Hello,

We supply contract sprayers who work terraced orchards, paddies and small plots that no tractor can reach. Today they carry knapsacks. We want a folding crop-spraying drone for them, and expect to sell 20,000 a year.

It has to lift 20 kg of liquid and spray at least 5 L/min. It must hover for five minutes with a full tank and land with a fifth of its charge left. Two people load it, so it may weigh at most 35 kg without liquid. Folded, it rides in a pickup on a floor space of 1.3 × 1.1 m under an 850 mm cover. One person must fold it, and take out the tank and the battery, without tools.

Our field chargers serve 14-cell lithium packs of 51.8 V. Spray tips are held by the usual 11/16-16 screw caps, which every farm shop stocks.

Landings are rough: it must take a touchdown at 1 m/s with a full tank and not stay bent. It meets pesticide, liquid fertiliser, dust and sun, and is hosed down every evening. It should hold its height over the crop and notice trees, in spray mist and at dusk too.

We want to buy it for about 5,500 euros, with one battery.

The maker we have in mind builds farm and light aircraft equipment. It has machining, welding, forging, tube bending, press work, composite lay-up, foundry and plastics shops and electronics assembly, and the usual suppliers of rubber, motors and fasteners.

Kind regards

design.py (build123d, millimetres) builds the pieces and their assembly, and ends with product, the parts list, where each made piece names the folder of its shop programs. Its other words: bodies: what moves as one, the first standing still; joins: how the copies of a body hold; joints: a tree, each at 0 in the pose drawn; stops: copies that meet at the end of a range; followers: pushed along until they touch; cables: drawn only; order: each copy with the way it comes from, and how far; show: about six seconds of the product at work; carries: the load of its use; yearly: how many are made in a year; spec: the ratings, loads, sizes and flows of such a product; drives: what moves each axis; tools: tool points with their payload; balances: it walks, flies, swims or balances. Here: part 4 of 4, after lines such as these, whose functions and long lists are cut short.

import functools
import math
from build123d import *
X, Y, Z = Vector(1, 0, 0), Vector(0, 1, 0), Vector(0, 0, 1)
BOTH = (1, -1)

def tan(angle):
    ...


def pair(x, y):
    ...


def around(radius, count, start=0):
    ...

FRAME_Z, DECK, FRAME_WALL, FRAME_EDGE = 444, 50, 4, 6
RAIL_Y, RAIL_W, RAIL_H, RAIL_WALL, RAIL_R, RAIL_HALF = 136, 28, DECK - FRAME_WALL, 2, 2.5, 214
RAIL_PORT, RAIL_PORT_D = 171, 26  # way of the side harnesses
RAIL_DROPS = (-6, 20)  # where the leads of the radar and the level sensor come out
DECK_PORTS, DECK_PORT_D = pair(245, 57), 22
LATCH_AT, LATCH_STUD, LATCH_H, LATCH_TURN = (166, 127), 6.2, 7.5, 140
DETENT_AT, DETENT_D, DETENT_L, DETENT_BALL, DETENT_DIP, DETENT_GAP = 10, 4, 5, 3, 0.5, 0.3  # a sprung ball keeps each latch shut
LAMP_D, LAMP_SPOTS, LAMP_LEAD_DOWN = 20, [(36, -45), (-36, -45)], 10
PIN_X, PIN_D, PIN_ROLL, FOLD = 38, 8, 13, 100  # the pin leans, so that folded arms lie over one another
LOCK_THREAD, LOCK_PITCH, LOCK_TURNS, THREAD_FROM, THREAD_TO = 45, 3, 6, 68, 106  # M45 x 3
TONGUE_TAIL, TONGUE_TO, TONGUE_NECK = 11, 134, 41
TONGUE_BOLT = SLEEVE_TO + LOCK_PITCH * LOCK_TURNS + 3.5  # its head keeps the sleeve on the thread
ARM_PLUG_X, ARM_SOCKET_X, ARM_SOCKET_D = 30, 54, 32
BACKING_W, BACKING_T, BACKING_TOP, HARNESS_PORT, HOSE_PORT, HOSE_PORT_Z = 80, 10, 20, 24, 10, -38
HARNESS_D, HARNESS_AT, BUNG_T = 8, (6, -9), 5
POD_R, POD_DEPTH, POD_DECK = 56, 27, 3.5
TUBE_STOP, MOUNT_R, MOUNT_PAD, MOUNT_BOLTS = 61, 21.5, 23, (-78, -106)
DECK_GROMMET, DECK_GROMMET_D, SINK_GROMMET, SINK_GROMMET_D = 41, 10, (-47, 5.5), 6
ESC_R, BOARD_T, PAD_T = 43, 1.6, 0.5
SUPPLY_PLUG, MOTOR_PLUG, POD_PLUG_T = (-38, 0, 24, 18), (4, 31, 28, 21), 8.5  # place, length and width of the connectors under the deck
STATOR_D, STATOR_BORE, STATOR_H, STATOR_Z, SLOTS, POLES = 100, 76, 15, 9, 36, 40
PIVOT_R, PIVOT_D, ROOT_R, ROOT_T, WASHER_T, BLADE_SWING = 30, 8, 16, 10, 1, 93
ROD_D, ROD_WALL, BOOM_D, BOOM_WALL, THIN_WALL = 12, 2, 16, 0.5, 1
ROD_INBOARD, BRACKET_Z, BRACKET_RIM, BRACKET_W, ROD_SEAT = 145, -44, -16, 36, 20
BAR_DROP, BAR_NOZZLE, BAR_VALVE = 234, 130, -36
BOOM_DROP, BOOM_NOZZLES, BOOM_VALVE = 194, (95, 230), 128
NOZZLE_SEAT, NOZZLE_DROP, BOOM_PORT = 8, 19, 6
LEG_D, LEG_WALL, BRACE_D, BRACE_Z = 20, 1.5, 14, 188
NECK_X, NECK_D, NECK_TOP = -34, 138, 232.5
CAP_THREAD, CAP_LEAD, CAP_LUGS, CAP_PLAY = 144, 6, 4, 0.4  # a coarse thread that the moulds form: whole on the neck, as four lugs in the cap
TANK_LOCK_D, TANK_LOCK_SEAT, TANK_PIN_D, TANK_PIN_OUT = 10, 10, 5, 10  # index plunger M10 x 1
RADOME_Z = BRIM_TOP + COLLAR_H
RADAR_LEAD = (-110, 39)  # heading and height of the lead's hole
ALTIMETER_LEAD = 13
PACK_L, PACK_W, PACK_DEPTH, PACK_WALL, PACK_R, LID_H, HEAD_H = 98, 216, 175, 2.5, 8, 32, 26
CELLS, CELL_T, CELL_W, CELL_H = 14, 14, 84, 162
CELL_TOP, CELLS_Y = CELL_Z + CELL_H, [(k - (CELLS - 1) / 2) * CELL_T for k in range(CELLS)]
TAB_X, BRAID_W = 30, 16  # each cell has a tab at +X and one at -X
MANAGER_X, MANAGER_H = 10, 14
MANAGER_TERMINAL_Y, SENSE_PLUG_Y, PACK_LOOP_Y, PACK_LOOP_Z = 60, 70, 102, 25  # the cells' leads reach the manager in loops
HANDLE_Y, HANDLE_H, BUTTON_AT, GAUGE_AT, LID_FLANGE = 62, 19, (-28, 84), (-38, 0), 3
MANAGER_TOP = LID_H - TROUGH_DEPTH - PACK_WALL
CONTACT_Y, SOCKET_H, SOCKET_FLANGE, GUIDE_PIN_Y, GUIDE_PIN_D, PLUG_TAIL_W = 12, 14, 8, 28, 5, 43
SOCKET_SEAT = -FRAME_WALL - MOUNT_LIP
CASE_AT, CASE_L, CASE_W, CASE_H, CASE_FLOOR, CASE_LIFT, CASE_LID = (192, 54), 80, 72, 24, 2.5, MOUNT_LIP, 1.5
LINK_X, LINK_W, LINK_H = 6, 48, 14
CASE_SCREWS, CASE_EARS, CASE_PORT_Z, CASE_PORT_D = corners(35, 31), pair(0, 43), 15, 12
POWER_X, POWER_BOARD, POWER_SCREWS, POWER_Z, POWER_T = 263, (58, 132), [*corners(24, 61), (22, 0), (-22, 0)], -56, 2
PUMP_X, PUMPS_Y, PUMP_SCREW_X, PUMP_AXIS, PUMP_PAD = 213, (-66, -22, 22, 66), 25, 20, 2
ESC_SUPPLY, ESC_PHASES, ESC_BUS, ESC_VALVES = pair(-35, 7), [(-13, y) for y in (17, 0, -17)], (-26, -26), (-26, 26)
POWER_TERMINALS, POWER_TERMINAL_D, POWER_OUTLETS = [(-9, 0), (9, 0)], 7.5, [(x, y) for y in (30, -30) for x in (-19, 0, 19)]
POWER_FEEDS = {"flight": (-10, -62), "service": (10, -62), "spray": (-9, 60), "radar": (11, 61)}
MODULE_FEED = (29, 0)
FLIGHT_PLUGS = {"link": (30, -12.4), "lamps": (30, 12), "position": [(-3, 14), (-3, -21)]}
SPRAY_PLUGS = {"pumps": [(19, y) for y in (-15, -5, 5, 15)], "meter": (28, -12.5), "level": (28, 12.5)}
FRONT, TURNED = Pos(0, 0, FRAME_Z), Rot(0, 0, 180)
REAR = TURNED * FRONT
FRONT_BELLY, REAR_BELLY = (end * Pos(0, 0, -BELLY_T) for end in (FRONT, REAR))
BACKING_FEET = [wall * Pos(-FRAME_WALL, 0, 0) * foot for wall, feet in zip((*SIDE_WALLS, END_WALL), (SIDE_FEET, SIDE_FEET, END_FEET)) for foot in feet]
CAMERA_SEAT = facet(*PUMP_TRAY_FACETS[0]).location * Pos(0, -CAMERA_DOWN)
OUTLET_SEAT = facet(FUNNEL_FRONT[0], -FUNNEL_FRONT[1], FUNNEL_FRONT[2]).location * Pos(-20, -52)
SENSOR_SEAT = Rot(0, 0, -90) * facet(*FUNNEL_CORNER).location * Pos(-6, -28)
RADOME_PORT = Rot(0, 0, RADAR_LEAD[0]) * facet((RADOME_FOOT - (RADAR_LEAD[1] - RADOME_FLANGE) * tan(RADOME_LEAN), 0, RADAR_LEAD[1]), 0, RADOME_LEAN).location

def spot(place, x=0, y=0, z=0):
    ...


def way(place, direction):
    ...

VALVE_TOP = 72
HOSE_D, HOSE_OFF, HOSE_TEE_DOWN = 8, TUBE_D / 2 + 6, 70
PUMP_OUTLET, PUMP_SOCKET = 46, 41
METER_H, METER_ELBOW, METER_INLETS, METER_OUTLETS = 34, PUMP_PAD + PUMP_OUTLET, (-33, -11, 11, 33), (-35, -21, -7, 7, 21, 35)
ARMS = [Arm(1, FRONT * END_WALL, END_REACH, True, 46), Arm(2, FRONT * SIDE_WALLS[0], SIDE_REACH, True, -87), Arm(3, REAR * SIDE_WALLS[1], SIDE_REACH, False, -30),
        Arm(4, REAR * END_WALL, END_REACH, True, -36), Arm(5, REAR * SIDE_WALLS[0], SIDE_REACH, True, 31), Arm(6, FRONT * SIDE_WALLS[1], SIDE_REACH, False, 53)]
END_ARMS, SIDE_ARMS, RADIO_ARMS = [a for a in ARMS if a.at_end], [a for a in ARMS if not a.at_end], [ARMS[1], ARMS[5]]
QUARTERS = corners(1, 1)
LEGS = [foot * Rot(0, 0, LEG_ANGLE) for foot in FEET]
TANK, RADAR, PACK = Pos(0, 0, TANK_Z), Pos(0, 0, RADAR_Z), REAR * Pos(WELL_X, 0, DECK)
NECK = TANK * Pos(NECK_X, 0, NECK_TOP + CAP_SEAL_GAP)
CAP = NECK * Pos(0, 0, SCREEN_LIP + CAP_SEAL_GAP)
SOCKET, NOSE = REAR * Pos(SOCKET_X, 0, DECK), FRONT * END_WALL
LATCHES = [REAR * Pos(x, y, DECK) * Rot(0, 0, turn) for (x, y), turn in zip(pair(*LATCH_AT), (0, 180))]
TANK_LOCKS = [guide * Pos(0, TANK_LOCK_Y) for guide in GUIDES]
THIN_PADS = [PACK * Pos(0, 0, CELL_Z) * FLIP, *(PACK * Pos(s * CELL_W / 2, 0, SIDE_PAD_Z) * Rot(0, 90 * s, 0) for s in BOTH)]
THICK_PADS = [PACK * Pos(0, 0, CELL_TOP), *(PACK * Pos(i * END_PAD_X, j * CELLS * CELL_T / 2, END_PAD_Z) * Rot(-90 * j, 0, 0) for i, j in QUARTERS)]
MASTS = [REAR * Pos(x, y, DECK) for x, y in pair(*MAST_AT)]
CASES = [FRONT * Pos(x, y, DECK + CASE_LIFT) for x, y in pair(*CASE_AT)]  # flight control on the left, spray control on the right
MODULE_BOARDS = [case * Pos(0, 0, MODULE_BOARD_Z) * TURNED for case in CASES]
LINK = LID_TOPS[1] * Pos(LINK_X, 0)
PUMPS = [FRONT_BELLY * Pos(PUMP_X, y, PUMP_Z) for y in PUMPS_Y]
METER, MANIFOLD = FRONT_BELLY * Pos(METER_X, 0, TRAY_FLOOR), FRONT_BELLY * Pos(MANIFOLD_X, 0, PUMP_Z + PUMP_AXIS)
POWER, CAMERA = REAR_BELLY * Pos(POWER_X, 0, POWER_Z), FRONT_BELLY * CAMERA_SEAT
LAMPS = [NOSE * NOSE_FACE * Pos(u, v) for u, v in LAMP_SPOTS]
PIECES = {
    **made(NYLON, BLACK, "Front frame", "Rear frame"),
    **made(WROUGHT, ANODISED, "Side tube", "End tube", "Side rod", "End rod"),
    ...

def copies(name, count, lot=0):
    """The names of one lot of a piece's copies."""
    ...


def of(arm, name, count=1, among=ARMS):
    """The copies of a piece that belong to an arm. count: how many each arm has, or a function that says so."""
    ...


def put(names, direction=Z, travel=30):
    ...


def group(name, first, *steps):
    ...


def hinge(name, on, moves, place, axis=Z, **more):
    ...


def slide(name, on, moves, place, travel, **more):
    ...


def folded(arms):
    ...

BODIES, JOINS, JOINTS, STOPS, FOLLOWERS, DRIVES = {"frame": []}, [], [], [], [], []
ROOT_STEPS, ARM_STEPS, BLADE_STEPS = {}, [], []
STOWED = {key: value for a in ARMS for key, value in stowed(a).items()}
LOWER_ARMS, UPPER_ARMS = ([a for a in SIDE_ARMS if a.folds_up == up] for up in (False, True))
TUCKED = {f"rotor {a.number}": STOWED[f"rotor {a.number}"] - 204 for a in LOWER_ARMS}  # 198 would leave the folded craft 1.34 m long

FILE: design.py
for a in ARMS:
    n, kind, kin = a.number, "End" if a.at_end else "Side", END_ARMS if a.at_end else SIDE_ARMS
    out, side, up, pin_up, head_up, along_boom = way(a.root, X), way(a.root, Y), way(a.root, Z), way(a.pin, Z), way(a.screw, Z), way(a.boom, X)
    fork, tongue, sleeve, mount, sink, base, stator, shaft, bell, magnets, clamp, boom_tee = (f"{name}-{n}" for name in (
        "Fork", "Tongue", "Lock sleeve", "Motor mount", "Controller cover", "Motor base", "Stator", "Motor shaft", "Motor bell", "Magnet ring", "Blade clamp", "Boom tee"))
    tube, rod, boom = (of(a, name, 1, kin)[0] for name in (f"{kind} tube", f"{kind} rod", "End boom" if a.at_end else "Side bar"))
    bushes, outers, inners, blade_screws, end_nozzles = (of(a, name, 2) for name in ("Hinge bush", "Bearing outer ring", "Bearing inner ring", "Blade screw", "End nozzle"))
    blades, washers = of(a, "Blade CCW", 2, ARMS[0::2]) + of(a, "Blade CW", 2, ARMS[1::2]), of(a, "Blade washer", 4)
    clips, valves = of(a, "Hose clip", lambda b: len(b.clips)), of(a, "Solenoid valve", lambda b: len(b.valves))
    mid_nozzles, caps = of(a, "Middle nozzle", 2, END_ARMS), of(a, "Nozzle cap", lambda b: 2 + len(b.mid_nozzles))
    antenna, hose_tee, bracket = of(a, "Radio antenna", 1, RADIO_ARMS), of(a, "Hose tee", 1, END_ARMS), of(a, "Rod bracket", 1, SIDE_ARMS)
    bolts, rod_bolt, springs = of(a, f"{kind} mount bolt", 2, kin), of(a, f"{kind} rod bolt", 1, kin), of(a, "Blade spring", 2)
    backing, liners = (of(a, "End backing plate", 1, END_ARMS) + of(a, "Backing plate", 1, SIDE_ARMS))[0], of(a, "Blade bush", 2)
    nuts = of(a, "End mount nut", 2, END_ARMS) + of(a, "Side mount nut", 1, SIDE_ARMS) + of(a, "Thumb nut", 1, SIDE_ARMS)

    BODIES[a.body] = [tongue, tube, mount, sink, base, stator, rod, boom_tee, boom, *outers, *clips, *valves, *end_nozzles, *mid_nozzles, *caps,
                      *antenna, *hose_tee, *bracket, *bolts, *nuts, *rod_bolt, *of(a, "Pod screw", 4), *of(a, "Motor screw", 4), *of(a, "Controller screw", 3),
                      *(f"{name}-{n}" for name in ("Tongue bolt", "Tongue nut", "Lamp lens", "Pod gasket", "Thermal pad", "Speed controller", "Boom rivet",
                                                  "Motor grommet", "Valve grommet", "Tube bung", "Rod nut", "Arm socket", "Arm plug", "Supply connector", "Motor connector"))]
    BODIES[f"sleeve {n}"] = [sleeve]
    BODIES[f"rotor {n}"] = [bell, magnets, shaft, clamp, f"Shaft retainer-{n}", f"Retainer screw-{n}", f"Bearing spacer-{n}",
                            *inners, *blade_screws, *washers, *springs, *of(a, "Clamp screw", 2)]
    JOINS += [[tube, tongue, "glue"], [tube, mount, "glue"], [f"Tube bung-{n}", tube, "glue"], [stator, base, "glue"], [magnets, bell, "glue"], [shaft, bell, "press"],
              [f"Motor grommet-{n}", mount, "snap"], [f"Valve grommet-{n}", sink, "snap"], [f"Root grommet-{n}", backing, "snap"],
              [f"Lamp lens-{n}", mount, "glue"], [boom, boom_tee, "glue"], *([c, sink, "glue"] for c in antenna),
              [f"Arm socket-{n}", tongue, "glue"], [f"Supply connector-{n}", mount, "glue"], [f"Motor connector-{n}", mount, "glue"],
              *([c, blade, "glue"] for c, blade in zip(liners, blades)), *([c, base, "press"] for c in outers),
              *([c, tube, "clamp"] for c in clips), *([c, rod, "clamp"] for c in hose_tee)]
    JOINS += [[c, shaft, "press"] for c in inners]
    JOINS += [[c, boom, "glue"] for c in valves + end_nozzles + mid_nozzles]
    before = {**folded(SIDE_ARMS), **TUCKED} if a.at_end else folded(LOWER_ARMS) if a.folds_up else {}
    # The sleeve locks the open arm, and the friction cones hold the folded one
    JOINTS += [hinge(f"fold {n}", "frame", a.body, a.pin, range=[0, FOLD], holds_by=[bushes[0], tongue], after={**STOWED, **before}),
               {**hinge(f"lock {n}", a.body, f"sleeve {n}", a.pin, X), "type": "screw", "pitch": LOCK_PITCH, "range": [0, 360 * LOCK_TURNS]},
               hinge(f"rotor {n}", a.body, f"rotor {n}", a.pod)]
    STOPS += [{"joint": f"fold {n}", "at": at, "between": [tongue, fork]} for at in (0, FOLD)]
    STOPS += [{"joint": f"lock {n}", "at": 0, "between": [sleeve, fork]}, {"joint": f"lock {n}", "at": 360 * LOCK_TURNS, "between": [sleeve, f"Tongue bolt-{n}"]}]
    for letter, blade, liner, pivot, washer in zip("ab", blades, liners, a.pivots, washers[0::2]):  # the wave washer presses this one against the blade
        BODIES[f"blade {n}{letter}"] = [blade, liner]
        JOINTS.append(hinge(f"blade {n}{letter}", f"rotor {n}", f"blade {n}{letter}", pivot, range=[-BLADE_SWING, BLADE_SWING], holds_by=[washer, blade]))
    DRIVES.append({"joint": f"rotor {n}", "by": [stator, magnets], "rated": 5, "peak": 5.9, "speed": 3885 * 6, "brake": False})

    ROOT_STEPS[n] = [put(backing, -up, 90), put(f"Root grommet-{n}", out), put(fork, out), put(of(a, "Fork screw", 4), out)]
    ARM_STEPS += [
        group(f"bell {n}", bell, put(magnets, -up), put(shaft, up, 70)),
        group(f"motor {n}", base, put([outers[0], inners[0]], -up), put(f"Bearing spacer-{n}", up, 40), put([outers[1], inners[1]], up),
              put(stator, up, 45), put(f"@bell {n}", up, 60), put(f"Shaft retainer-{n}", -up), put(f"Retainer screw-{n}", -up)),
        group(f"controller {n}", sink, put(f"Valve grommet-{n}", up), put(f"Thermal pad-{n}", up), put(f"Speed controller-{n}", up), put(of(a, "Controller screw", 3), up),
              put(f"Pod gasket-{n}", up), *(put(c, -up) for c in antenna)),
        group(f"boom {n}", boom, put(boom_tee, along_boom, 270), *(put(c, s * along_boom, 170) for c, s in zip(mid_nozzles, BOTH)),
              *(put(c, s * along_boom, 140) for c, s in zip(valves[::-1], (-1, 1))), *(put(c, s * along_boom) for c, s in zip(end_nozzles, BOTH)),
              put(caps, -up), put(rod, up), put(f"Boom rivet-{n}", way(a.tee, Z)), *(put(c, up, 60) for c in hose_tee)),
        group(a.body, tongue, put(f"Arm socket-{n}", out, 100), put(f"Arm plug-{n}", -out, 80), put(sleeve, out, 90), put(tube, out, 70),
              put(f"Tongue bolt-{n}", pin_up, 60), put(f"Tongue nut-{n}", -pin_up), *(put(c, out, 400) for c in clips), put(f"Tube bung-{n}", out), put(mount, out, 70),
              *(put(c, -up) for c in bracket), put(bolts, up, 80), put(nuts, -up), put(f"Lamp lens-{n}", out), put(f"Motor grommet-{n}", up),
              put(f"@motor {n}", up), put(of(a, "Motor screw", 4), -up), put([f"Supply connector-{n}", f"Motor connector-{n}"], -up),
              put(f"@controller {n}", -up), put(of(a, "Pod screw", 4), -up),
              put(f"@boom {n}", -up), put(rod_bolt, side, 60), put(f"Rod nut-{n}", -side, 60)),
        put(f"@{a.body}", out, 100), put(bushes[0], head_up, 15), put(bushes[1], -head_up, 15), put(f"Upper hinge washer-{n}", head_up), put(f"Hinge spring-{n}", head_up),
        put(f"Hinge screw-{n}", head_up, 75), put(f"Lower hinge washer-{n}", -head_up), put(f"Hinge nut-{n}", -head_up)]
    BLADE_STEPS += [put(springs, up), put(washers[0::2], up), put(blades, up), put(liners, up), put(washers[1::2], up), put(clamp, up),
                    put(of(a, "Clamp screw", 2), up), put(blade_screws, up)]

for k, pump in enumerate(PUMPS, 1):
    BODIES[f"pump {k}"] = [f"Pump rotor-{k}"]
    JOINTS.append(hinge(f"pump {k}", "frame", f"pump {k}", pump * Pos(0, 0, PUMP_AXIS), X))
    DRIVES.append({"joint": f"pump {k}", "by": [f"Pump body-{k}", f"Pump rotor-{k}"], "rated": 0.08, "peak": 0.16, "speed": 3000 * 6, "brake": False})
    JOINS.append(["Manifold-1", f"Pump body-{k}", "press"])  # a push-in port with collet and O-ring
for k, latch in enumerate(LATCHES, 1):
    BODIES[f"latch {k}"], BODIES[f"detent {k}"] = [f"Battery latch-{k}", f"Latch detent-{k}"], [f"Detent ball-{k}"]
    JOINTS += [hinge(f"latch {k}", "frame", f"latch {k}", latch, range=[-LATCH_TURN, LATCH_TURN], holds_by=[f"Latch spring-{k}", f"Battery latch-{k}"]),
               slide(f"detent {k}", f"latch {k}", f"detent {k}", latch * Pos(0, DETENT_AT), DETENT_DIP + DETENT_GAP)]
    FOLLOWERS.append({"joint": f"detent {k}", "between": [f"Detent ball-{k}", "Rear frame-1"], "toward": -1})
    JOINS.append([f"Latch detent-{k}", f"Battery latch-{k}", "press"])
for k, lock in enumerate(TANK_LOCKS, 1):
    BODIES[f"tank lock {k}"] = [f"Tank lock pin-{k}"]
    JOINTS.append(slide(f"tank lock {k}", "frame", f"tank lock {k}", lock, TANK_PIN_OUT, holds_by=[f"Tank lock-{k}", f"Tank lock pin-{k}"]))
DRIVES.append({"joint": "radar", "by": ["Scanner motor-1", "Scanner antenna-1"], "rated": 0.03, "peak": 0.06, "speed": 900 * 6, "brake": False})
BODIES.update({
    "scanner": ["Scanner antenna-1"], "cap": ["Tank cap-1", "Cap seal-1", "Cap vent-1"],
    "tank": ["Tank-1", "Filler screen-1", "Screen seal-1", "Tank outlet-1", "Outlet nut-1", "Suction elbow-1", "Level sensor-1", "Sensor nut-1"],
    "battery": ["Battery case-1", "Battery lid-1", "Battery handle-1", "Battery manager-1", "Battery button-1", "Charge gauge-1", "Battery plug-1",
                *copies("Handle screw", 2), *copies("Cell", CELLS), *copies("Thin cell pad", 3), *copies("Thick cell pad", 5)]})
JOINTS += [hinge("radar", "frame", "scanner", RADAR),
           # A hand lifts these two, once their latches and locks are open
           slide("battery lift", "frame", "battery", PACK, 230, comes_out=True, holds_by="hand", after={f"latch {k}": 90 for k in (1, 2)}),
           slide("tank lift", "frame", "tank", TANK, 260, comes_out=True, holds_by="hand", after={f"tank lock {k}": TANK_PIN_OUT for k in (1, 2, 3, 4)}),
           {**hinge("cap", "tank", "cap", CAP), "type": "screw", "pitch": CAP_LEAD, "range": [0, 1080], "comes_out": True}]
JOINS += [["Battery lid-1", "Battery case-1", "weld"], ["Battery plug-1", "Battery case-1", "glue"], ["Suction elbow-1", "Tank outlet-1", "press"],
          ["Cap seal-1", "Tank cap-1", "press"], ["Filler screen-1", "Screen seal-1", "rests"], ["Screen seal-1", "Tank-1", "rests"],
          *([f"Hose grommet-{k + 1}", f"Belly plate-{k // 2 + 1}", "snap"] for k in range(4)),
          ["Cap vent-1", "Tank cap-1", "snap"], ["Radar grommet-1", "Radar base-1", "snap"], *([c, "Rail-2", "snap"] for c in copies("Rail grommet", 2)),
          ["Radome grommet-1", "Radome-1", "snap"], ["Breather patch-3", "Radar brim-1", "glue"],
          *([c, "Battery lid-1", "glue"] for c in ("Battery plug-1", "Battery button-1", "Charge gauge-1", "Battery manager-1")),
          *([f"Cell-{k}", f"Cell-{k + 1}", "glue"] for k in range(1, CELLS)), *([c, "Cell-7", "glue"] for c in (*copies("Thin cell pad", 3), "Thick cell pad-1")),
          *([f"Thick cell pad-{k}", f"Cell-{CELLS if j > 0 else 1}", "glue"] for k, (i, j) in enumerate(QUARTERS, 2)),
          ["Power potting-1", "Power tray-1", "glue"],
          ["Radio link-1", "Module lid-2", "glue"], *([f"Breather patch-{k}", f"Module lid-{k}", "glue"] for k in (1, 2)),
          *([c, "Nose-1", "glue"] for c in copies("Lamp", 2)), *([f"Cross tee-{k}", f"Brace-{k}", "glue"] for k in (1, 2)),
          *([f"Skid pad-{k + 1}", f"Skid-{k % 2 + 1}", "glue"] for k in range(4)), *([f"Cable grommet-{k}", f"Module case-{k}", "snap"] for k in (1, 2))]


# ---- Order of assembly
def gear_side(k):
    """One side of the landing gear, 0 left and 1 right. The tubes are laid into one half of each clamp, and the other half goes on."""
    sockets = ("Leg socket A-1", "Leg socket B-1", "Leg socket B-2", "Leg socket A-2")
    front, rear, over = k + 1, k + 3, way(LEGS[k], Z)
    steps = [put(f"Skid pad-{front}", X, 70), put(f"Skid pad-{rear}", -X, 70), put([f"Foot half-{2 * front}", f"Foot half-{2 * rear - 1}"], -over),
             put([f"Leg-{front}", f"Leg-{rear}"], over), put([f"Brace clamp A-{front}", f"Brace clamp B-{rear}"], -over),
             group(f"brace {front}", f"Brace-{front}", put(f"Cross tee-{front}", -X, 290)), put(f"@brace {front}", over),
             put([f"Foot half-{2 * front - 1}", f"Foot half-{2 * rear}", f"Brace clamp B-{front}", f"Brace clamp A-{rear}"], over)]
    for q in (k, k + 2):
        steps += [put(sockets[q], way(LEGS[q], X), 50), put(copies("Gear bolt", 4, q), way(LEGS[q], Z), 40), put(copies("Gear nut", 4, q), way(LEGS[q], -Z)),
                  put(f"Gear rivet-{q + 1}", way(LEGS[q], -Z))]
    return group(f"gear side {front}", f"Skid-{front}", *steps)


def module(k, board):
    return group(f"module {k + 1}", f"Module case-{k + 1}", put(f"Cable grommet-{k + 1}", X), put(copies("Isolator", 2, k), -Z), put(board),
                 put(copies("Board screw", 4, k)), put(f"Module gasket-{k + 1}"), put(f"Module lid-{k + 1}"), put(copies("Lid screw", 4, k)), put(f"Breather patch-{k + 1}"))


def through_neck(name, seat):
    """A hand brings it into the tank from above."""
    return {"put": [name], "path": [way(seat, -Z) * 60, Vector(NECK_X, 0, -60) - spot(seat, 0, 0, -60), Z * 330]}


ORDER = [
    {"put": ["Cross tube-1"]}, gear_side(0), put("@gear side 1", Y), gear_side(1), put("@gear side 2", -Y), put(["Gear rivet-5", "Gear rivet-6"]),
    put("Radar base-1"), put("Radar grommet-1"), put("Altimeter-1", -Z), put(copies("Radar bolt", 2), Z, 60),
    group("scanner", "Radar brim-1", put("Radome gasket-1"), put(["Scanner motor-1", "Scanner antenna-1"]), put(copies("Scanner screw", 2), -Z), put("Breather patch-3", -Z)),
    group("radome", "Radome-1", put("Radome grommet-1", way(RADOME_PORT, Z))),
    put("@scanner"), put("@radome", Z, 60), put(copies("Radome screw", 4)),
    *(step for k, s in enumerate(BOTH) for step in (
        group(f"belly {k + 1}", f"Belly plate-{k + 1}", put(copies("Hose grommet", 2, k))),
        group(f"rail {k + 1}", f"Rail-{k + 1}", put(copies("Tank guide", 2, k), s * Y), put(copies("Guide rivet", 4, k), s * Y), *[put(copies("Rail grommet", 2), -Z)] * k))),
    group("rear frame", "Rear frame-1", put(copies("Antenna mast", 2)), put(copies("Position antenna", 2), Z, 70), put(copies("Antenna nut", 2), -Z, 50),
          *ROOT_STEPS[3], *ROOT_STEPS[4], *ROOT_STEPS[5]),
    group("chassis", "Front frame-1", *ROOT_STEPS[1], *ROOT_STEPS[2], *ROOT_STEPS[6], put("@rail 1", -Z, 100), put("@rail 2", -Z, 100), put("@rear frame", Z, 60),
          put("@belly 1", -Z), put("@belly 2", -Z), put(copies("Belly screw", 2 * len(BACKING_FEET)), -Z), put(copies("Rim bolt", 4), Z, 70), put(copies("Rim nut", 4), -Z),
          put(copies("Rail sleeve", 8), Z, 60)),
    put("@chassis"), put(copies("Rail washer", 8)), put(copies("Rail screw", 8), Z, 70),
    *ARM_STEPS,
    group("nose", "Nose-1", put(copies("Lamp", 2), way(LAMPS[0], Z))), {"put": ["@nose"], "path": [way(NOSE, X) * 15, -Z * 560]}, put(copies("Nose screw", 2), way(NOSE, X), 70),
    # The socket hangs on the power board's leads, and goes up ahead of the tray
    group("socket", "Battery socket-1", put(copies("Socket mount", 2, 1))), {"put": ["@socket"], "path": [-Z * 22, way(REAR, X) * 12, -Z * 100]},
    put(copies("Socket mount", 2)), put(copies("Socket washer", 2)), put(copies("Socket screw", 2)),
    group("power", "Power tray-1", put("Power board-1", Z, 70), put(copies("Power screw", len(POWER_SCREWS)), Z, 70), {"put": ["Power potting-1"], "in_place": "poured"}),
    put("@power", -Z), put(["Tray screw-5", "Tray screw-6"], -Z, 85),
    group("pumps", "Manifold-1", *(put([f"Pump body-{k}", f"Pump rotor-{k}"], X) for k in (1, 2, 3, 4))),
    group("pump tray", "Pump tray-1", put("Camera-1", way(CAMERA_SEAT, Z)), put(copies("Camera screw", 2), way(CAMERA_SEAT, -Z)), put("Pump pad-1", Z, 70),
          put("@pumps", Z, 70), put(copies("Pump screw", 8), -Z), put("Flow meter-1", Z, 70), put(copies("Meter screw", 2), -Z)),
    put("@pump tray", -Z), put(copies("Tray screw", 4), -Z),
    module(0, "Flight board-1"), put("@module 1"), module(1, "Spray board-1"), put("@module 2"), put(copies("Module screw", 4)), put("Radio link-1"),
    put("Front cover-1", Z, 80), put("Rear cover-1", Z, 60), put(copies("Cover screw", 6), Z, 60),
    group("cap", "Tank cap-1", put("Cap seal-1", -Z), put("Cap vent-1")),
    group("tank", "Tank-1", put("Tank outlet-1", way(OUTLET_SEAT, Z), 50), put("Level sensor-1", way(SENSOR_SEAT, Z), 60),
          through_neck("Outlet nut-1", OUTLET_SEAT), through_neck("Sensor nut-1", SENSOR_SEAT), through_neck("Suction elbow-1", OUTLET_SEAT * Pos(0, -25, -29)),
          put("Screen seal-1"), put("Filler screen-1", Z, 70), {**put("@cap"), "lead": CAP_LEAD, "at": spot(CAP)}), put("@tank", Z, 260),
    *(put([f"Tank lock-{k}", f"Tank lock pin-{k}"], way(lock, Z)) for k, lock in enumerate(TANK_LOCKS, 1)),
    group("battery lid", "Battery lid-1", put("Battery plug-1", -Z), put(["Battery button-1", "Charge gauge-1"]), put("Battery handle-1"), put(copies("Handle screw", 2)),
          put("Battery manager-1", -Z)),
    group("cells", "Cell-1", *(put(c, way(PACK, Y)) for c in copies("Cell", CELLS)[1:]),
          *(put(f"{name}-{k}", way(pad, Z)) for name, pads in (("Thin cell pad", THIN_PADS), ("Thick cell pad", THICK_PADS)) for k, pad in enumerate(pads, 1))),
    group("battery", "Battery case-1", put("@cells", Z, 180), put("@battery lid")), put("@battery", Z, 230),
    *(step for k in (1, 2) for step in (group(f"latch {k}", f"Battery latch-{k}", put([f"Latch detent-{k}", f"Detent ball-{k}"], -Z)), put(f"@latch {k}"))),
    put(copies("Latch spring", 2)), put(copies("Latch washer", 2)), put(copies("Latch screw", 2)),
    *BLADE_STEPS,
]

# ---- Cables and hoses
TIGHT, EASY = 3.2, 12


def cable(d, *stations, finish="black rubber"):
    """Runs straight from station to station and rounds each corner. A name among the stations is the body
    that carries those after it, and a number the radius of their bends, in diameters."""
    body, bend, path, radii = "frame", TIGHT, [], []
    for station in stations:
        if isinstance(station, str):
            body = station
        elif isinstance(station, (int, float)):
            bend = station
        else:
            path.append((body, Vector(station)))
            radii.append(bend * d)
    legs = [b[1] - a[1] for a, b in zip(path, path[1:])]
    turns = [0, *(tan(a.get_angle(b) / 2) for a, b in zip(legs, legs[1:])), 0]
    room = [0.97 * leg.length / max(a + b, 0.01) for leg, a, b in zip(legs, turns, turns[1:])]
    ways = [leg.normalized() for leg in legs]
    through = [[*path[0], ways[0]]]
    for k, (body, corner) in enumerate(path[1:-1]):
        back = turns[k + 1] * min(room[k], room[k + 1], radii[k + 1])
        through += [[body, corner - ways[k] * back, ways[k]], [body, corner + ways[k + 1] * back, ways[k + 1]]][back < 1:]
    return {"d": d, "finish": finish, "through": [*through, [*path[-1], ways[-1]]]}


def hose(*stations):
    return cable(HOSE_D, *stations, finish="#d9cf9f plastic")


def on(place, *points):
    return [spot(place, *p) for p in points]


FEED_D, LEAD_D, CORE_D, COAX_D, PLUG_H = 3.5, 3, 1.3, 1.4, BOARD_T + 6
BAY_X, INNER_LANE, OUTER_LANE = 243, RAIL_Y - 7.9, RAIL_Y + 7.9  # the rails are ducts, on both sides of their sleeves


def from_power(at, height=PLUG_H):
    return on(POWER, (*at, height), (*at, 42))


def along_rail(side, lane, z):
    """From the rear bay to the front bay; side 1 is the left."""
    return on(FRONT, (-BAY_X, side * 68, z), (-BAY_X, side * lane, z), (BAY_X, side * lane, z))


def into_module(k, place_in_bundle, plug, below=22):
    """Up through the deck and through the grommet of a module. The feed is the core of the bundle."""
    u, v = (0, 0) if place_in_bundle is None else around((FEED_D + LEAD_D) / 2, 7 - k)[place_in_bundle]
    x, y = DECK_PORTS[k][0] + 3 + v, pair(*CASE_AT)[k][1] + u
    return [*on(FRONT, (x, y, below), (x, y, DECK + CASE_LIFT + CASE_PORT_Z + v)), *on(CASES[k], (30, u, CASE_PORT_Z + v), *[(10, u, CASE_PORT_Z + 4.5 + v / 2)] * (plug[0] > 0)),
            spot(MODULE_BOARDS[k], *plug, PLUG_H if plug[0] > 0 else BOARD_T + 2.5)]


def round_rail_end(end, side, z):
    """From a bay, between the rail's end and the backing plate, to the root of a side arm."""
    return on(end, (BAY_X, side * 154.5, z), (167, side * 154.5, z))


def into_link(port):
    """Up through the deck beside the spray module's bundle, to one of the ports in the radio link's face."""
    at = spot(LINK, LINK_W / 2, port, 5)
    return [Vector(DECK_PORTS[1][0] - 2, at.Y, FRAME_Z + 30), Vector(DECK_PORTS[1][0] - 2, at.Y, at.Z), at]


def through_fold(a, up=0):
    """Past the hinge screw on the inner side of the fold, to the arm's plug. Folding pushes 15 mm of it back through the root grommet."""
    return [*on(a.fork, (7, 0, up), (PIN_X, 11, up)), a.body, spot(a.pin, ARM_PLUG_X, 0, up)]


def down_arm(a, up=0):
    """From the arm's socket down the tube, beside its bolts, and through the bung."""
    return [a.body, *on(a.pin, (ARM_SOCKET_X + 16, 0, up), (TONGUE_BOLT - 16, 9, up), (TONGUE_TO, 9, up)),
            *on(a.pod, *((x, HARNESS_AT[0] * (1 if a.folds_up else -1), HARNESS_AT[1]) for x in (MOUNT_BOLTS[1] - 8, -58 if up else SUPPLY_PLUG[0] - SUPPLY_PLUG[2] / 2)))]


def harness(a):
    side = 1 if spot(a.pod).Y > 0 else -1
    start = from_power(POWER_OUTLETS[{1: 3, 2: 4, 3: 5, 4: 1, 5: 2, 6: 0}[a.number]], 14)
    if a.number == 1:
        inside = [*along_rail(1, INNER_LANE, 38), *on(FRONT, (262, 50, 14), (254, 0, 26), (284, 0, 57))]
    elif a.number == 4:
        inside = on(REAR, (268, 0, 55))
    elif spot(a.pod).X > 0:
        inside = [*along_rail(side, OUTER_LANE, 27)[:2], spot(FRONT, RAIL_PORT + 5, side * OUTER_LANE, 27)]
    else:
        inside = [along_rail(side, OUTER_LANE, 18)[0], *round_rail_end(REAR, -side, 30)]
    return [cable(HARNESS_D, *start, *inside, *through_fold(a)), cable(HARNESS_D, *down_arm(a))]


def out_of_pod(a, offset):
    x, y = SINK_GROMMET
    return on(a.sink, (x + offset, y, 12), (x + offset, y, -13))


def pod_leads(a):
    """The controller's leads lie in loops, so that its cover can be held off to reach their plugs."""
    z, leads = -POD_DECK - POD_PLUG_T / 2, []
    x, y, length, width = MOTOR_PLUG
    for pad, (u, v), pin in zip(ESC_PHASES, around(1.8, 3, 60), (y, y - 6.5, y + 6.5)):
        leads += [cable(LEAD_D, a.body, *on(a.pod, (DECK_GROMMET + u, v, STATOR_Z - 3.5), (DECK_GROMMET + u, v, -17), (x + length / 2 + 11, pin, z), (x + length / 2, pin, z))),
                  cable(LEAD_D, a.body, *on(a.pod, (x - length / 2, pin, z), (-22, pin, z), (-23, pad[1] - 19, -15), (-1, pad[1] - 19, -16)), spot(a.board, *pad, BOARD_T))]
    x, y, length, width = SUPPLY_PLUG
    for side, pad in zip(BOTH, ESC_SUPPLY):
        leads.append(cable(FEED_D, a.body, *on(a.pod, (x + length / 2, side * 5, z), (-10, side * 7, -10), (-12, side * 33, -13), (-35, side * 31, -16)), spot(a.board, *pad, BOARD_T)))
    return leads + [cable(2, a.body, *on(a.pod, (x + length / 2, 0, z), (-8, -4, -12), (-6, -28, -10), (*ESC_BUS, -10)), spot(a.board, *ESC_BUS, PLUG_H))]


def arm_leads(a):
    leads = pod_leads(a)
    for side, valve in zip(BOTH, a.valves):
        if a.at_end:
            down = on(a.rod, (0, side * 12, -52), (0, side * 10, -HOSE_TEE_DOWN - 10), (0, side * 10, 16 - BOOM_DROP), (0, side * 24, 12 - BOOM_DROP), (0, side * 104, 12.5 - BOOM_DROP))
        else:
            down = on(a.rod, (88, 11, BRACKET_Z - 2), (12, 11, BRACKET_Z - 2), (0, 8, BRACKET_Z - 14), (0, 8, 42 - BAR_DROP))
        run = [*on(a.board, (*ESC_VALVES, PLUG_H), (*ESC_VALVES, 14.5)), *out_of_pod(a, side), *down, spot(valve, -9 * side if a.at_end else 9, 0, 30)]
        leads += [cable(CORE_D, a.body, *(p + way(a.pod, Y) * s * CORE_D / 2 for p in run)) for s in BOTH]
    if a in RADIO_ARMS:
        side = 1 if spot(a.pod).Y > 0 else -1
        leads += [cable(COAX_D, *into_link(-9 - side)[::-1], *round_rail_end(FRONT, side, 33), *through_fold(a, 5 * side)),
                  cable(COAX_D, *down_arm(a, 5 * side), *out_of_pod(a, -1), spot(a.sink, -ROD_D / 2, 0, -23))]
    return leads


def arm_hoses(a):
    side, outlet = 1 if spot(a.pod).Y > 0 else -1, METER_OUTLETS[{6: 0, 5: 1, 1: 2, 4: 3, 3: 4, 2: 5}[a.number]]
    start = on(METER, (7, outlet, METER_H + 8), (7, outlet, {1: 83, 2: 72, 3: 82, 4: 92, 5: 82, 6: 72}[a.number]))
    if a.at_end:
        inside = [*along_rail(1, INNER_LANE, 28)[::-1], spot(REAR, 250, 0, 19)] if a.number == 4 else []
        return [hose(*start, *inside, *on(a.root, (0, 0, HOSE_PORT_Z), (PIN_X + 34, 0, HOSE_PORT_Z)), a.body, EASY, *on(a.root, (160, -72, -24), (255, -HOSE_OFF, 0), (305, -HOSE_OFF, 0), (362, -HOSE_OFF - 6, 0)),
                     *on(a.rod, (-54, 0, -HOSE_TEE_DOWN), (-31, 0, -HOSE_TEE_DOWN))),
                *(hose(a.body, EASY, *on(a.rod, (-13, s * 18, -HOSE_TEE_DOWN), (0, s * BOOM_VALVE, -HOSE_TEE_DOWN)), spot(valve, 0, 0, VALVE_TOP)) for s, valve in zip(BOTH, a.valves))]
    if spot(a.pod).X > 0:
        inside = on(FRONT, (224, side * 156, 14), (195, side * 158, 16), (162, side * 174, -18))
    else:
        inside = [along_rail(side, OUTER_LANE, 18)[2], *on(REAR, (RAIL_PORT + 8, -side * OUTER_LANE, 27), (RAIL_PORT + 8, -side * 178, -17))]
    return [hose(*start, *inside, spot(a.root, PIN_X, 0, -44), a.body, EASY, *on(a.root, (130, 0, -44), (220, 0, -HOSE_OFF)),
                 *on(a.valves[0], (0, 0, BAR_DROP - HOSE_OFF), (0, 0, VALVE_TOP)))]


def cell_braids():
    """Every other cell is turned round. Sleeved flat braids, 3 x 16, join the tabs in series, and the two end tabs to the top of the manager."""
    links = [on(PACK, (x, y, CELL_TOP), (x, y + CELL_T / 2, CELL_TOP + LEAD_D), (x, y + CELL_T, CELL_TOP)) for x, y in zip((-TAB_X, TAB_X) * CELLS, CELLS_Y[:-1])]
    loop = ((CELLS_Y[-1], CELL_TOP), (PACK_LOOP_Y, CELL_TOP + LEAD_D / 2), (PACK_LOOP_Y, PACK_LOOP_Z), (MANAGER_TERMINAL_Y, MANAGER_TOP))
    ends = [on(PACK, *((TAB_X, s * y, z) for y, z in loop)) for s in BOTH]
    return [cable(LEAD_D, "battery", *run, finish="copper") for run in links + ends]


def sense_leads():
    """One runs beside each row of links, with a core to each link. Both end in one keyed plug under the manager."""
    x, z = TAB_X - (BRAID_W + LEAD_D) / 2, CELL_TOP + LEAD_D / 2
    return [cable(LEAD_D, "battery", *on(PACK, (s * x, y, z), (s * x, PACK_LOOP_Y, z), (s * LEAD_D / 2, PACK_LOOP_Y, z), (s * LEAD_D / 2, SENSE_PLUG_Y, MANAGER_TOP - MANAGER_H)))
            for s, y in zip((-1, 1), CELLS_Y)]

# Supply rails
#   51.8 V, 120 A in hover, 240 A at full thrust and 280 A at the motors' peak: 14 cells in series (360 A), battery manager (fuse, main switch; 300 A),
#     blade connector (300 A), 25 mm2 leads soldered through the power board
#   51.8 V, 46 A at most for each arm: 60 A fuse and XT60 on the power board, harness (2 x 4 mm2, CAN pair, spare throttle line),
#     arm plug, supply connector, speed controller
#   51.8 V, 5 A fuse: power board, spray feed, spray board; a 1.5 A fuse for each pump
#   51.8 V, 1 A fuse: power board, radar lead
#   12 V, 1 A twice: two fused converters on the power board, one for radio link and camera, one for the lamps;
#     the flight controller takes from both through diodes, and runs on either
#   12 V, 1 A: a converter on each speed controller (gate drivers, valves) and on the spray board (meter, level sensor); 3.3 V is made from 12 V on each board
# Loads and inputs
#   rotor motors: bridge of the speed controller, motor connector, three phase leads; no encoder and no brake, the angle is read from the phases
#   solenoid valves: low-side switches of the speed controller, valve leads
#   pumps (driver inside), flow meter, level sensor: spray board, a lead each
#   radar scanner (driver inside): power board, radar lead with CAN; the altimeter hangs on the scanner's outlet
#   radio link, lamps: flight board, a fuse and a lead each; position antennas: flight board, a coaxial lead each
#   camera, radio antennas: radio link, a lead each
#   cell voltages: battery manager, which watches and balances each cell by two sense leads, of six and seven cores
#   battery button: battery manager, whose main switch cuts all drives; the speed controllers also stop when commands cease, and at the handset's stop switch
CABLES = [
    *cell_braids(),
    *sense_leads(),
    *(cable(LEAD_D, "battery", *on(PACK, (35, s * CONTACT_Y, MANAGER_TOP), (PACK_L / 2 - 3.2, s * CONTACT_Y, 19)), finish="copper") for s in BOTH),
    *(cable(LEAD_D, "battery", *on(PACK, (x, y, LID_H - depth), (x, y, 4), (-18, y, 4))) for (x, y), depth in ((BUTTON_AT, 16), (GAUGE_AT, 6))),
    *(cable(9, *on(SOCKET, *((0, s * CONTACT_Y, SOCKET_SEAT - SOCKET_FLANGE - down) for down in (6, 20))), *on(POWER, (*at, 24), (*at, POWER_T)), finish=colour)
      for s, at, colour in zip(BOTH, POWER_TERMINALS, ("red rubber", "black rubber"))),
    *(run for a in ARMS for run in harness(a)),
    *(lead for a in ARMS for lead in arm_leads(a)),
    *(cable(FEED_D, *from_power(POWER_FEEDS[name]), *along_rail(side, INNER_LANE, 21), *into_module(k, None, MODULE_FEED)) for k, (name, side) in enumerate(zip(("flight", "spray"), BOTH))),
    *(cable(COAX_D, *on(mast, (0, 0, -FRAME_WALL - 8), (0, 0, -17)), *on(FRONT, (-RAIL_PORT, side * RAIL_Y, 33), (-146, side * INNER_LANE, 6)),
            along_rail(side, INNER_LANE, 6)[2], *into_module(0, 5 + side, plug, 30)) for mast, side, plug in zip(MASTS, (-1, 1), FLIGHT_PLUGS["position"])),
    cable(LEAD_D, *on(CAMERA, (0, -2, 0), (0, 1, -8)), spot(FRONT, 291, -14, 6), *into_link(6.5)),
    cable(LEAD_D, *on(LINK, (LINK_W / 2, 18, 5), (LINK_W / 2 + 26, 18, 5)), *into_module(0, 3, FLIGHT_PLUGS["link"])[1:]),
    *(cable(LEAD_D, *on(lamp, (0, 0, -20), (0, 0, -30)), *on(FRONT_BELLY, (310, u, -LAMP_LEAD_DOWN), (288, u, -LAMP_LEAD_DOWN), (288, u, 14)), *into_module(0, k, FLIGHT_PLUGS["lamps"]))
      for lamp, (u, v), k in zip(LAMPS, LAMP_SPOTS, (1, 5))),
    *(cable(LEAD_D, *on(pump, (30, 0, PUMP_SOCKET), (30, 0, 62)), *into_module(1, k, plug)) for k, (pump, plug) in enumerate(zip(PUMPS, SPRAY_PLUGS["pumps"]))),
    cable(LEAD_D, *on(METER, (0, -41, METER_H), (0, -41, 60)), *into_module(1, 4, SPRAY_PLUGS["meter"])),
    cable(LEAD_D, *on(TANK * SENSOR_SEAT, (0, 0, 14), (0, 0, 30)), (112, -120, 340), EASY, (62, -130, 378), TIGHT, *on(FRONT, (RAIL_DROPS[1] + 3, -RAIL_Y, -14), (RAIL_DROPS[1] - 5, -RAIL_Y, 14)),
          spot(FRONT, 100, -INNER_LANE, 14), along_rail(-1, INNER_LANE, 14)[2], *into_module(1, 5, SPRAY_PLUGS["level"])),
    cable(4.5, *from_power(POWER_FEEDS["radar"]), *along_rail(-1, INNER_LANE, 14)[:2],
          *on(FRONT, (-100, -INNER_LANE, 14), (RAIL_DROPS[0] + 1, -RAIL_Y, 14), (RAIL_DROPS[0] + 1, -RAIL_Y, -14)), EASY, (-34, -130, 402), (-46, -126, 362), (-38, -104, 305), TIGHT,
          *on(RADAR * RADOME_PORT, (0, 0, 20), (0, 0, -8)), spot(RADAR * Rot(0, 0, RADAR_LEAD[0]), 23, 0, RADOME_Z + 6.5)),
    cable(LEAD_D, spot(RADAR, ALTIMETER_LEAD, 0, RADOME_Z), (ALTIMETER_LEAD, 0, BRACE_Z - 4)),
    cable(12, *on(TANK * OUTLET_SEAT, (0, 0, 20), (0, 0, 38)), *on(MANIFOLD, (0, 0, -85), (0, 0, -12))),
    *(hose(*on(pump, (-18, 0, PUMP_OUTLET), (-4, 0, PUMP_OUTLET)), *on(METER, (-31, y, METER_ELBOW), (-17, y, METER_ELBOW))) for pump, y in zip(PUMPS, METER_INLETS)),
    *(line for a in ARMS for line in arm_hoses(a)),
]

SPRAYING = {**{f"rotor {a.number}": a.sense * 2160 for a in ARMS}, **{f"pump {k}": 1800 for k in (1, 2, 3, 4)}, "radar": 1080}
FOLDING = [{name: SPRAYING.get(name, 0) + value for name, value in move.items()} for move in (STOWED, folded(LOWER_ARMS), folded(UPPER_ARMS), TUCKED, folded(END_ARMS))]

product = {
    "name": "Six-rotor folding crop sprayer",
    "yearly": 20000,
    "pieces": PIECES,
    "bodies": BODIES,
    "joins": JOINS,
    "joints": JOINTS,
    "stops": STOPS,
    "followers": FOLLOWERS,
    "drives": DRIVES,
    "tools": [{"on": "Tank-1", "at": spot(TANK, 0, 0, 50), "payload_kg": 20}],
    "balances": True,
    "cables": CABLES,
    "order": ORDER,
    "carries": [{"on": ["Tank-1"], "newtons": 196}],
    "show": [{"move": SPRAYING, "seconds": 4, "steady": True}, *({"move": move, "seconds": 0.8} for move in FOLDING)],
    "spec": {"grams": 32700, "size": [None, None, 732], "volts": 51.8, "watts": 14500,
             "loads": [{"on": f"Motor mount-{a.number}", "newtons": 200, "way": way(a.pod, Z), "at": spot(a.pod)} for a in ARMS[:3]]  # 1.5 times a rotor's full thrust
             + [{"in": "Tank-1", "bar": 0.04}, {"in": "End boom-1", "bar": 5}, {"in": "Side bar-1", "bar": 5}],  # the tank is vented, and bears its own head of liquid
             "flows": [{"of": "water", "bar": 0.04, "in": spot(NECK, 0, 0, -10), "out": spot(TANK * OUTLET_SEAT, 0, 0, 18), "bore": 4},
                       {"of": "water", "bar": 3, "in": spot(ARMS[1].valves[0], 0, 0, VALVE_TOP - 2), "out": spot(ARMS[1].end_nozzles[0], 0, 0, -NOZZLE_DROP - 13), "bore": 4}]},
}
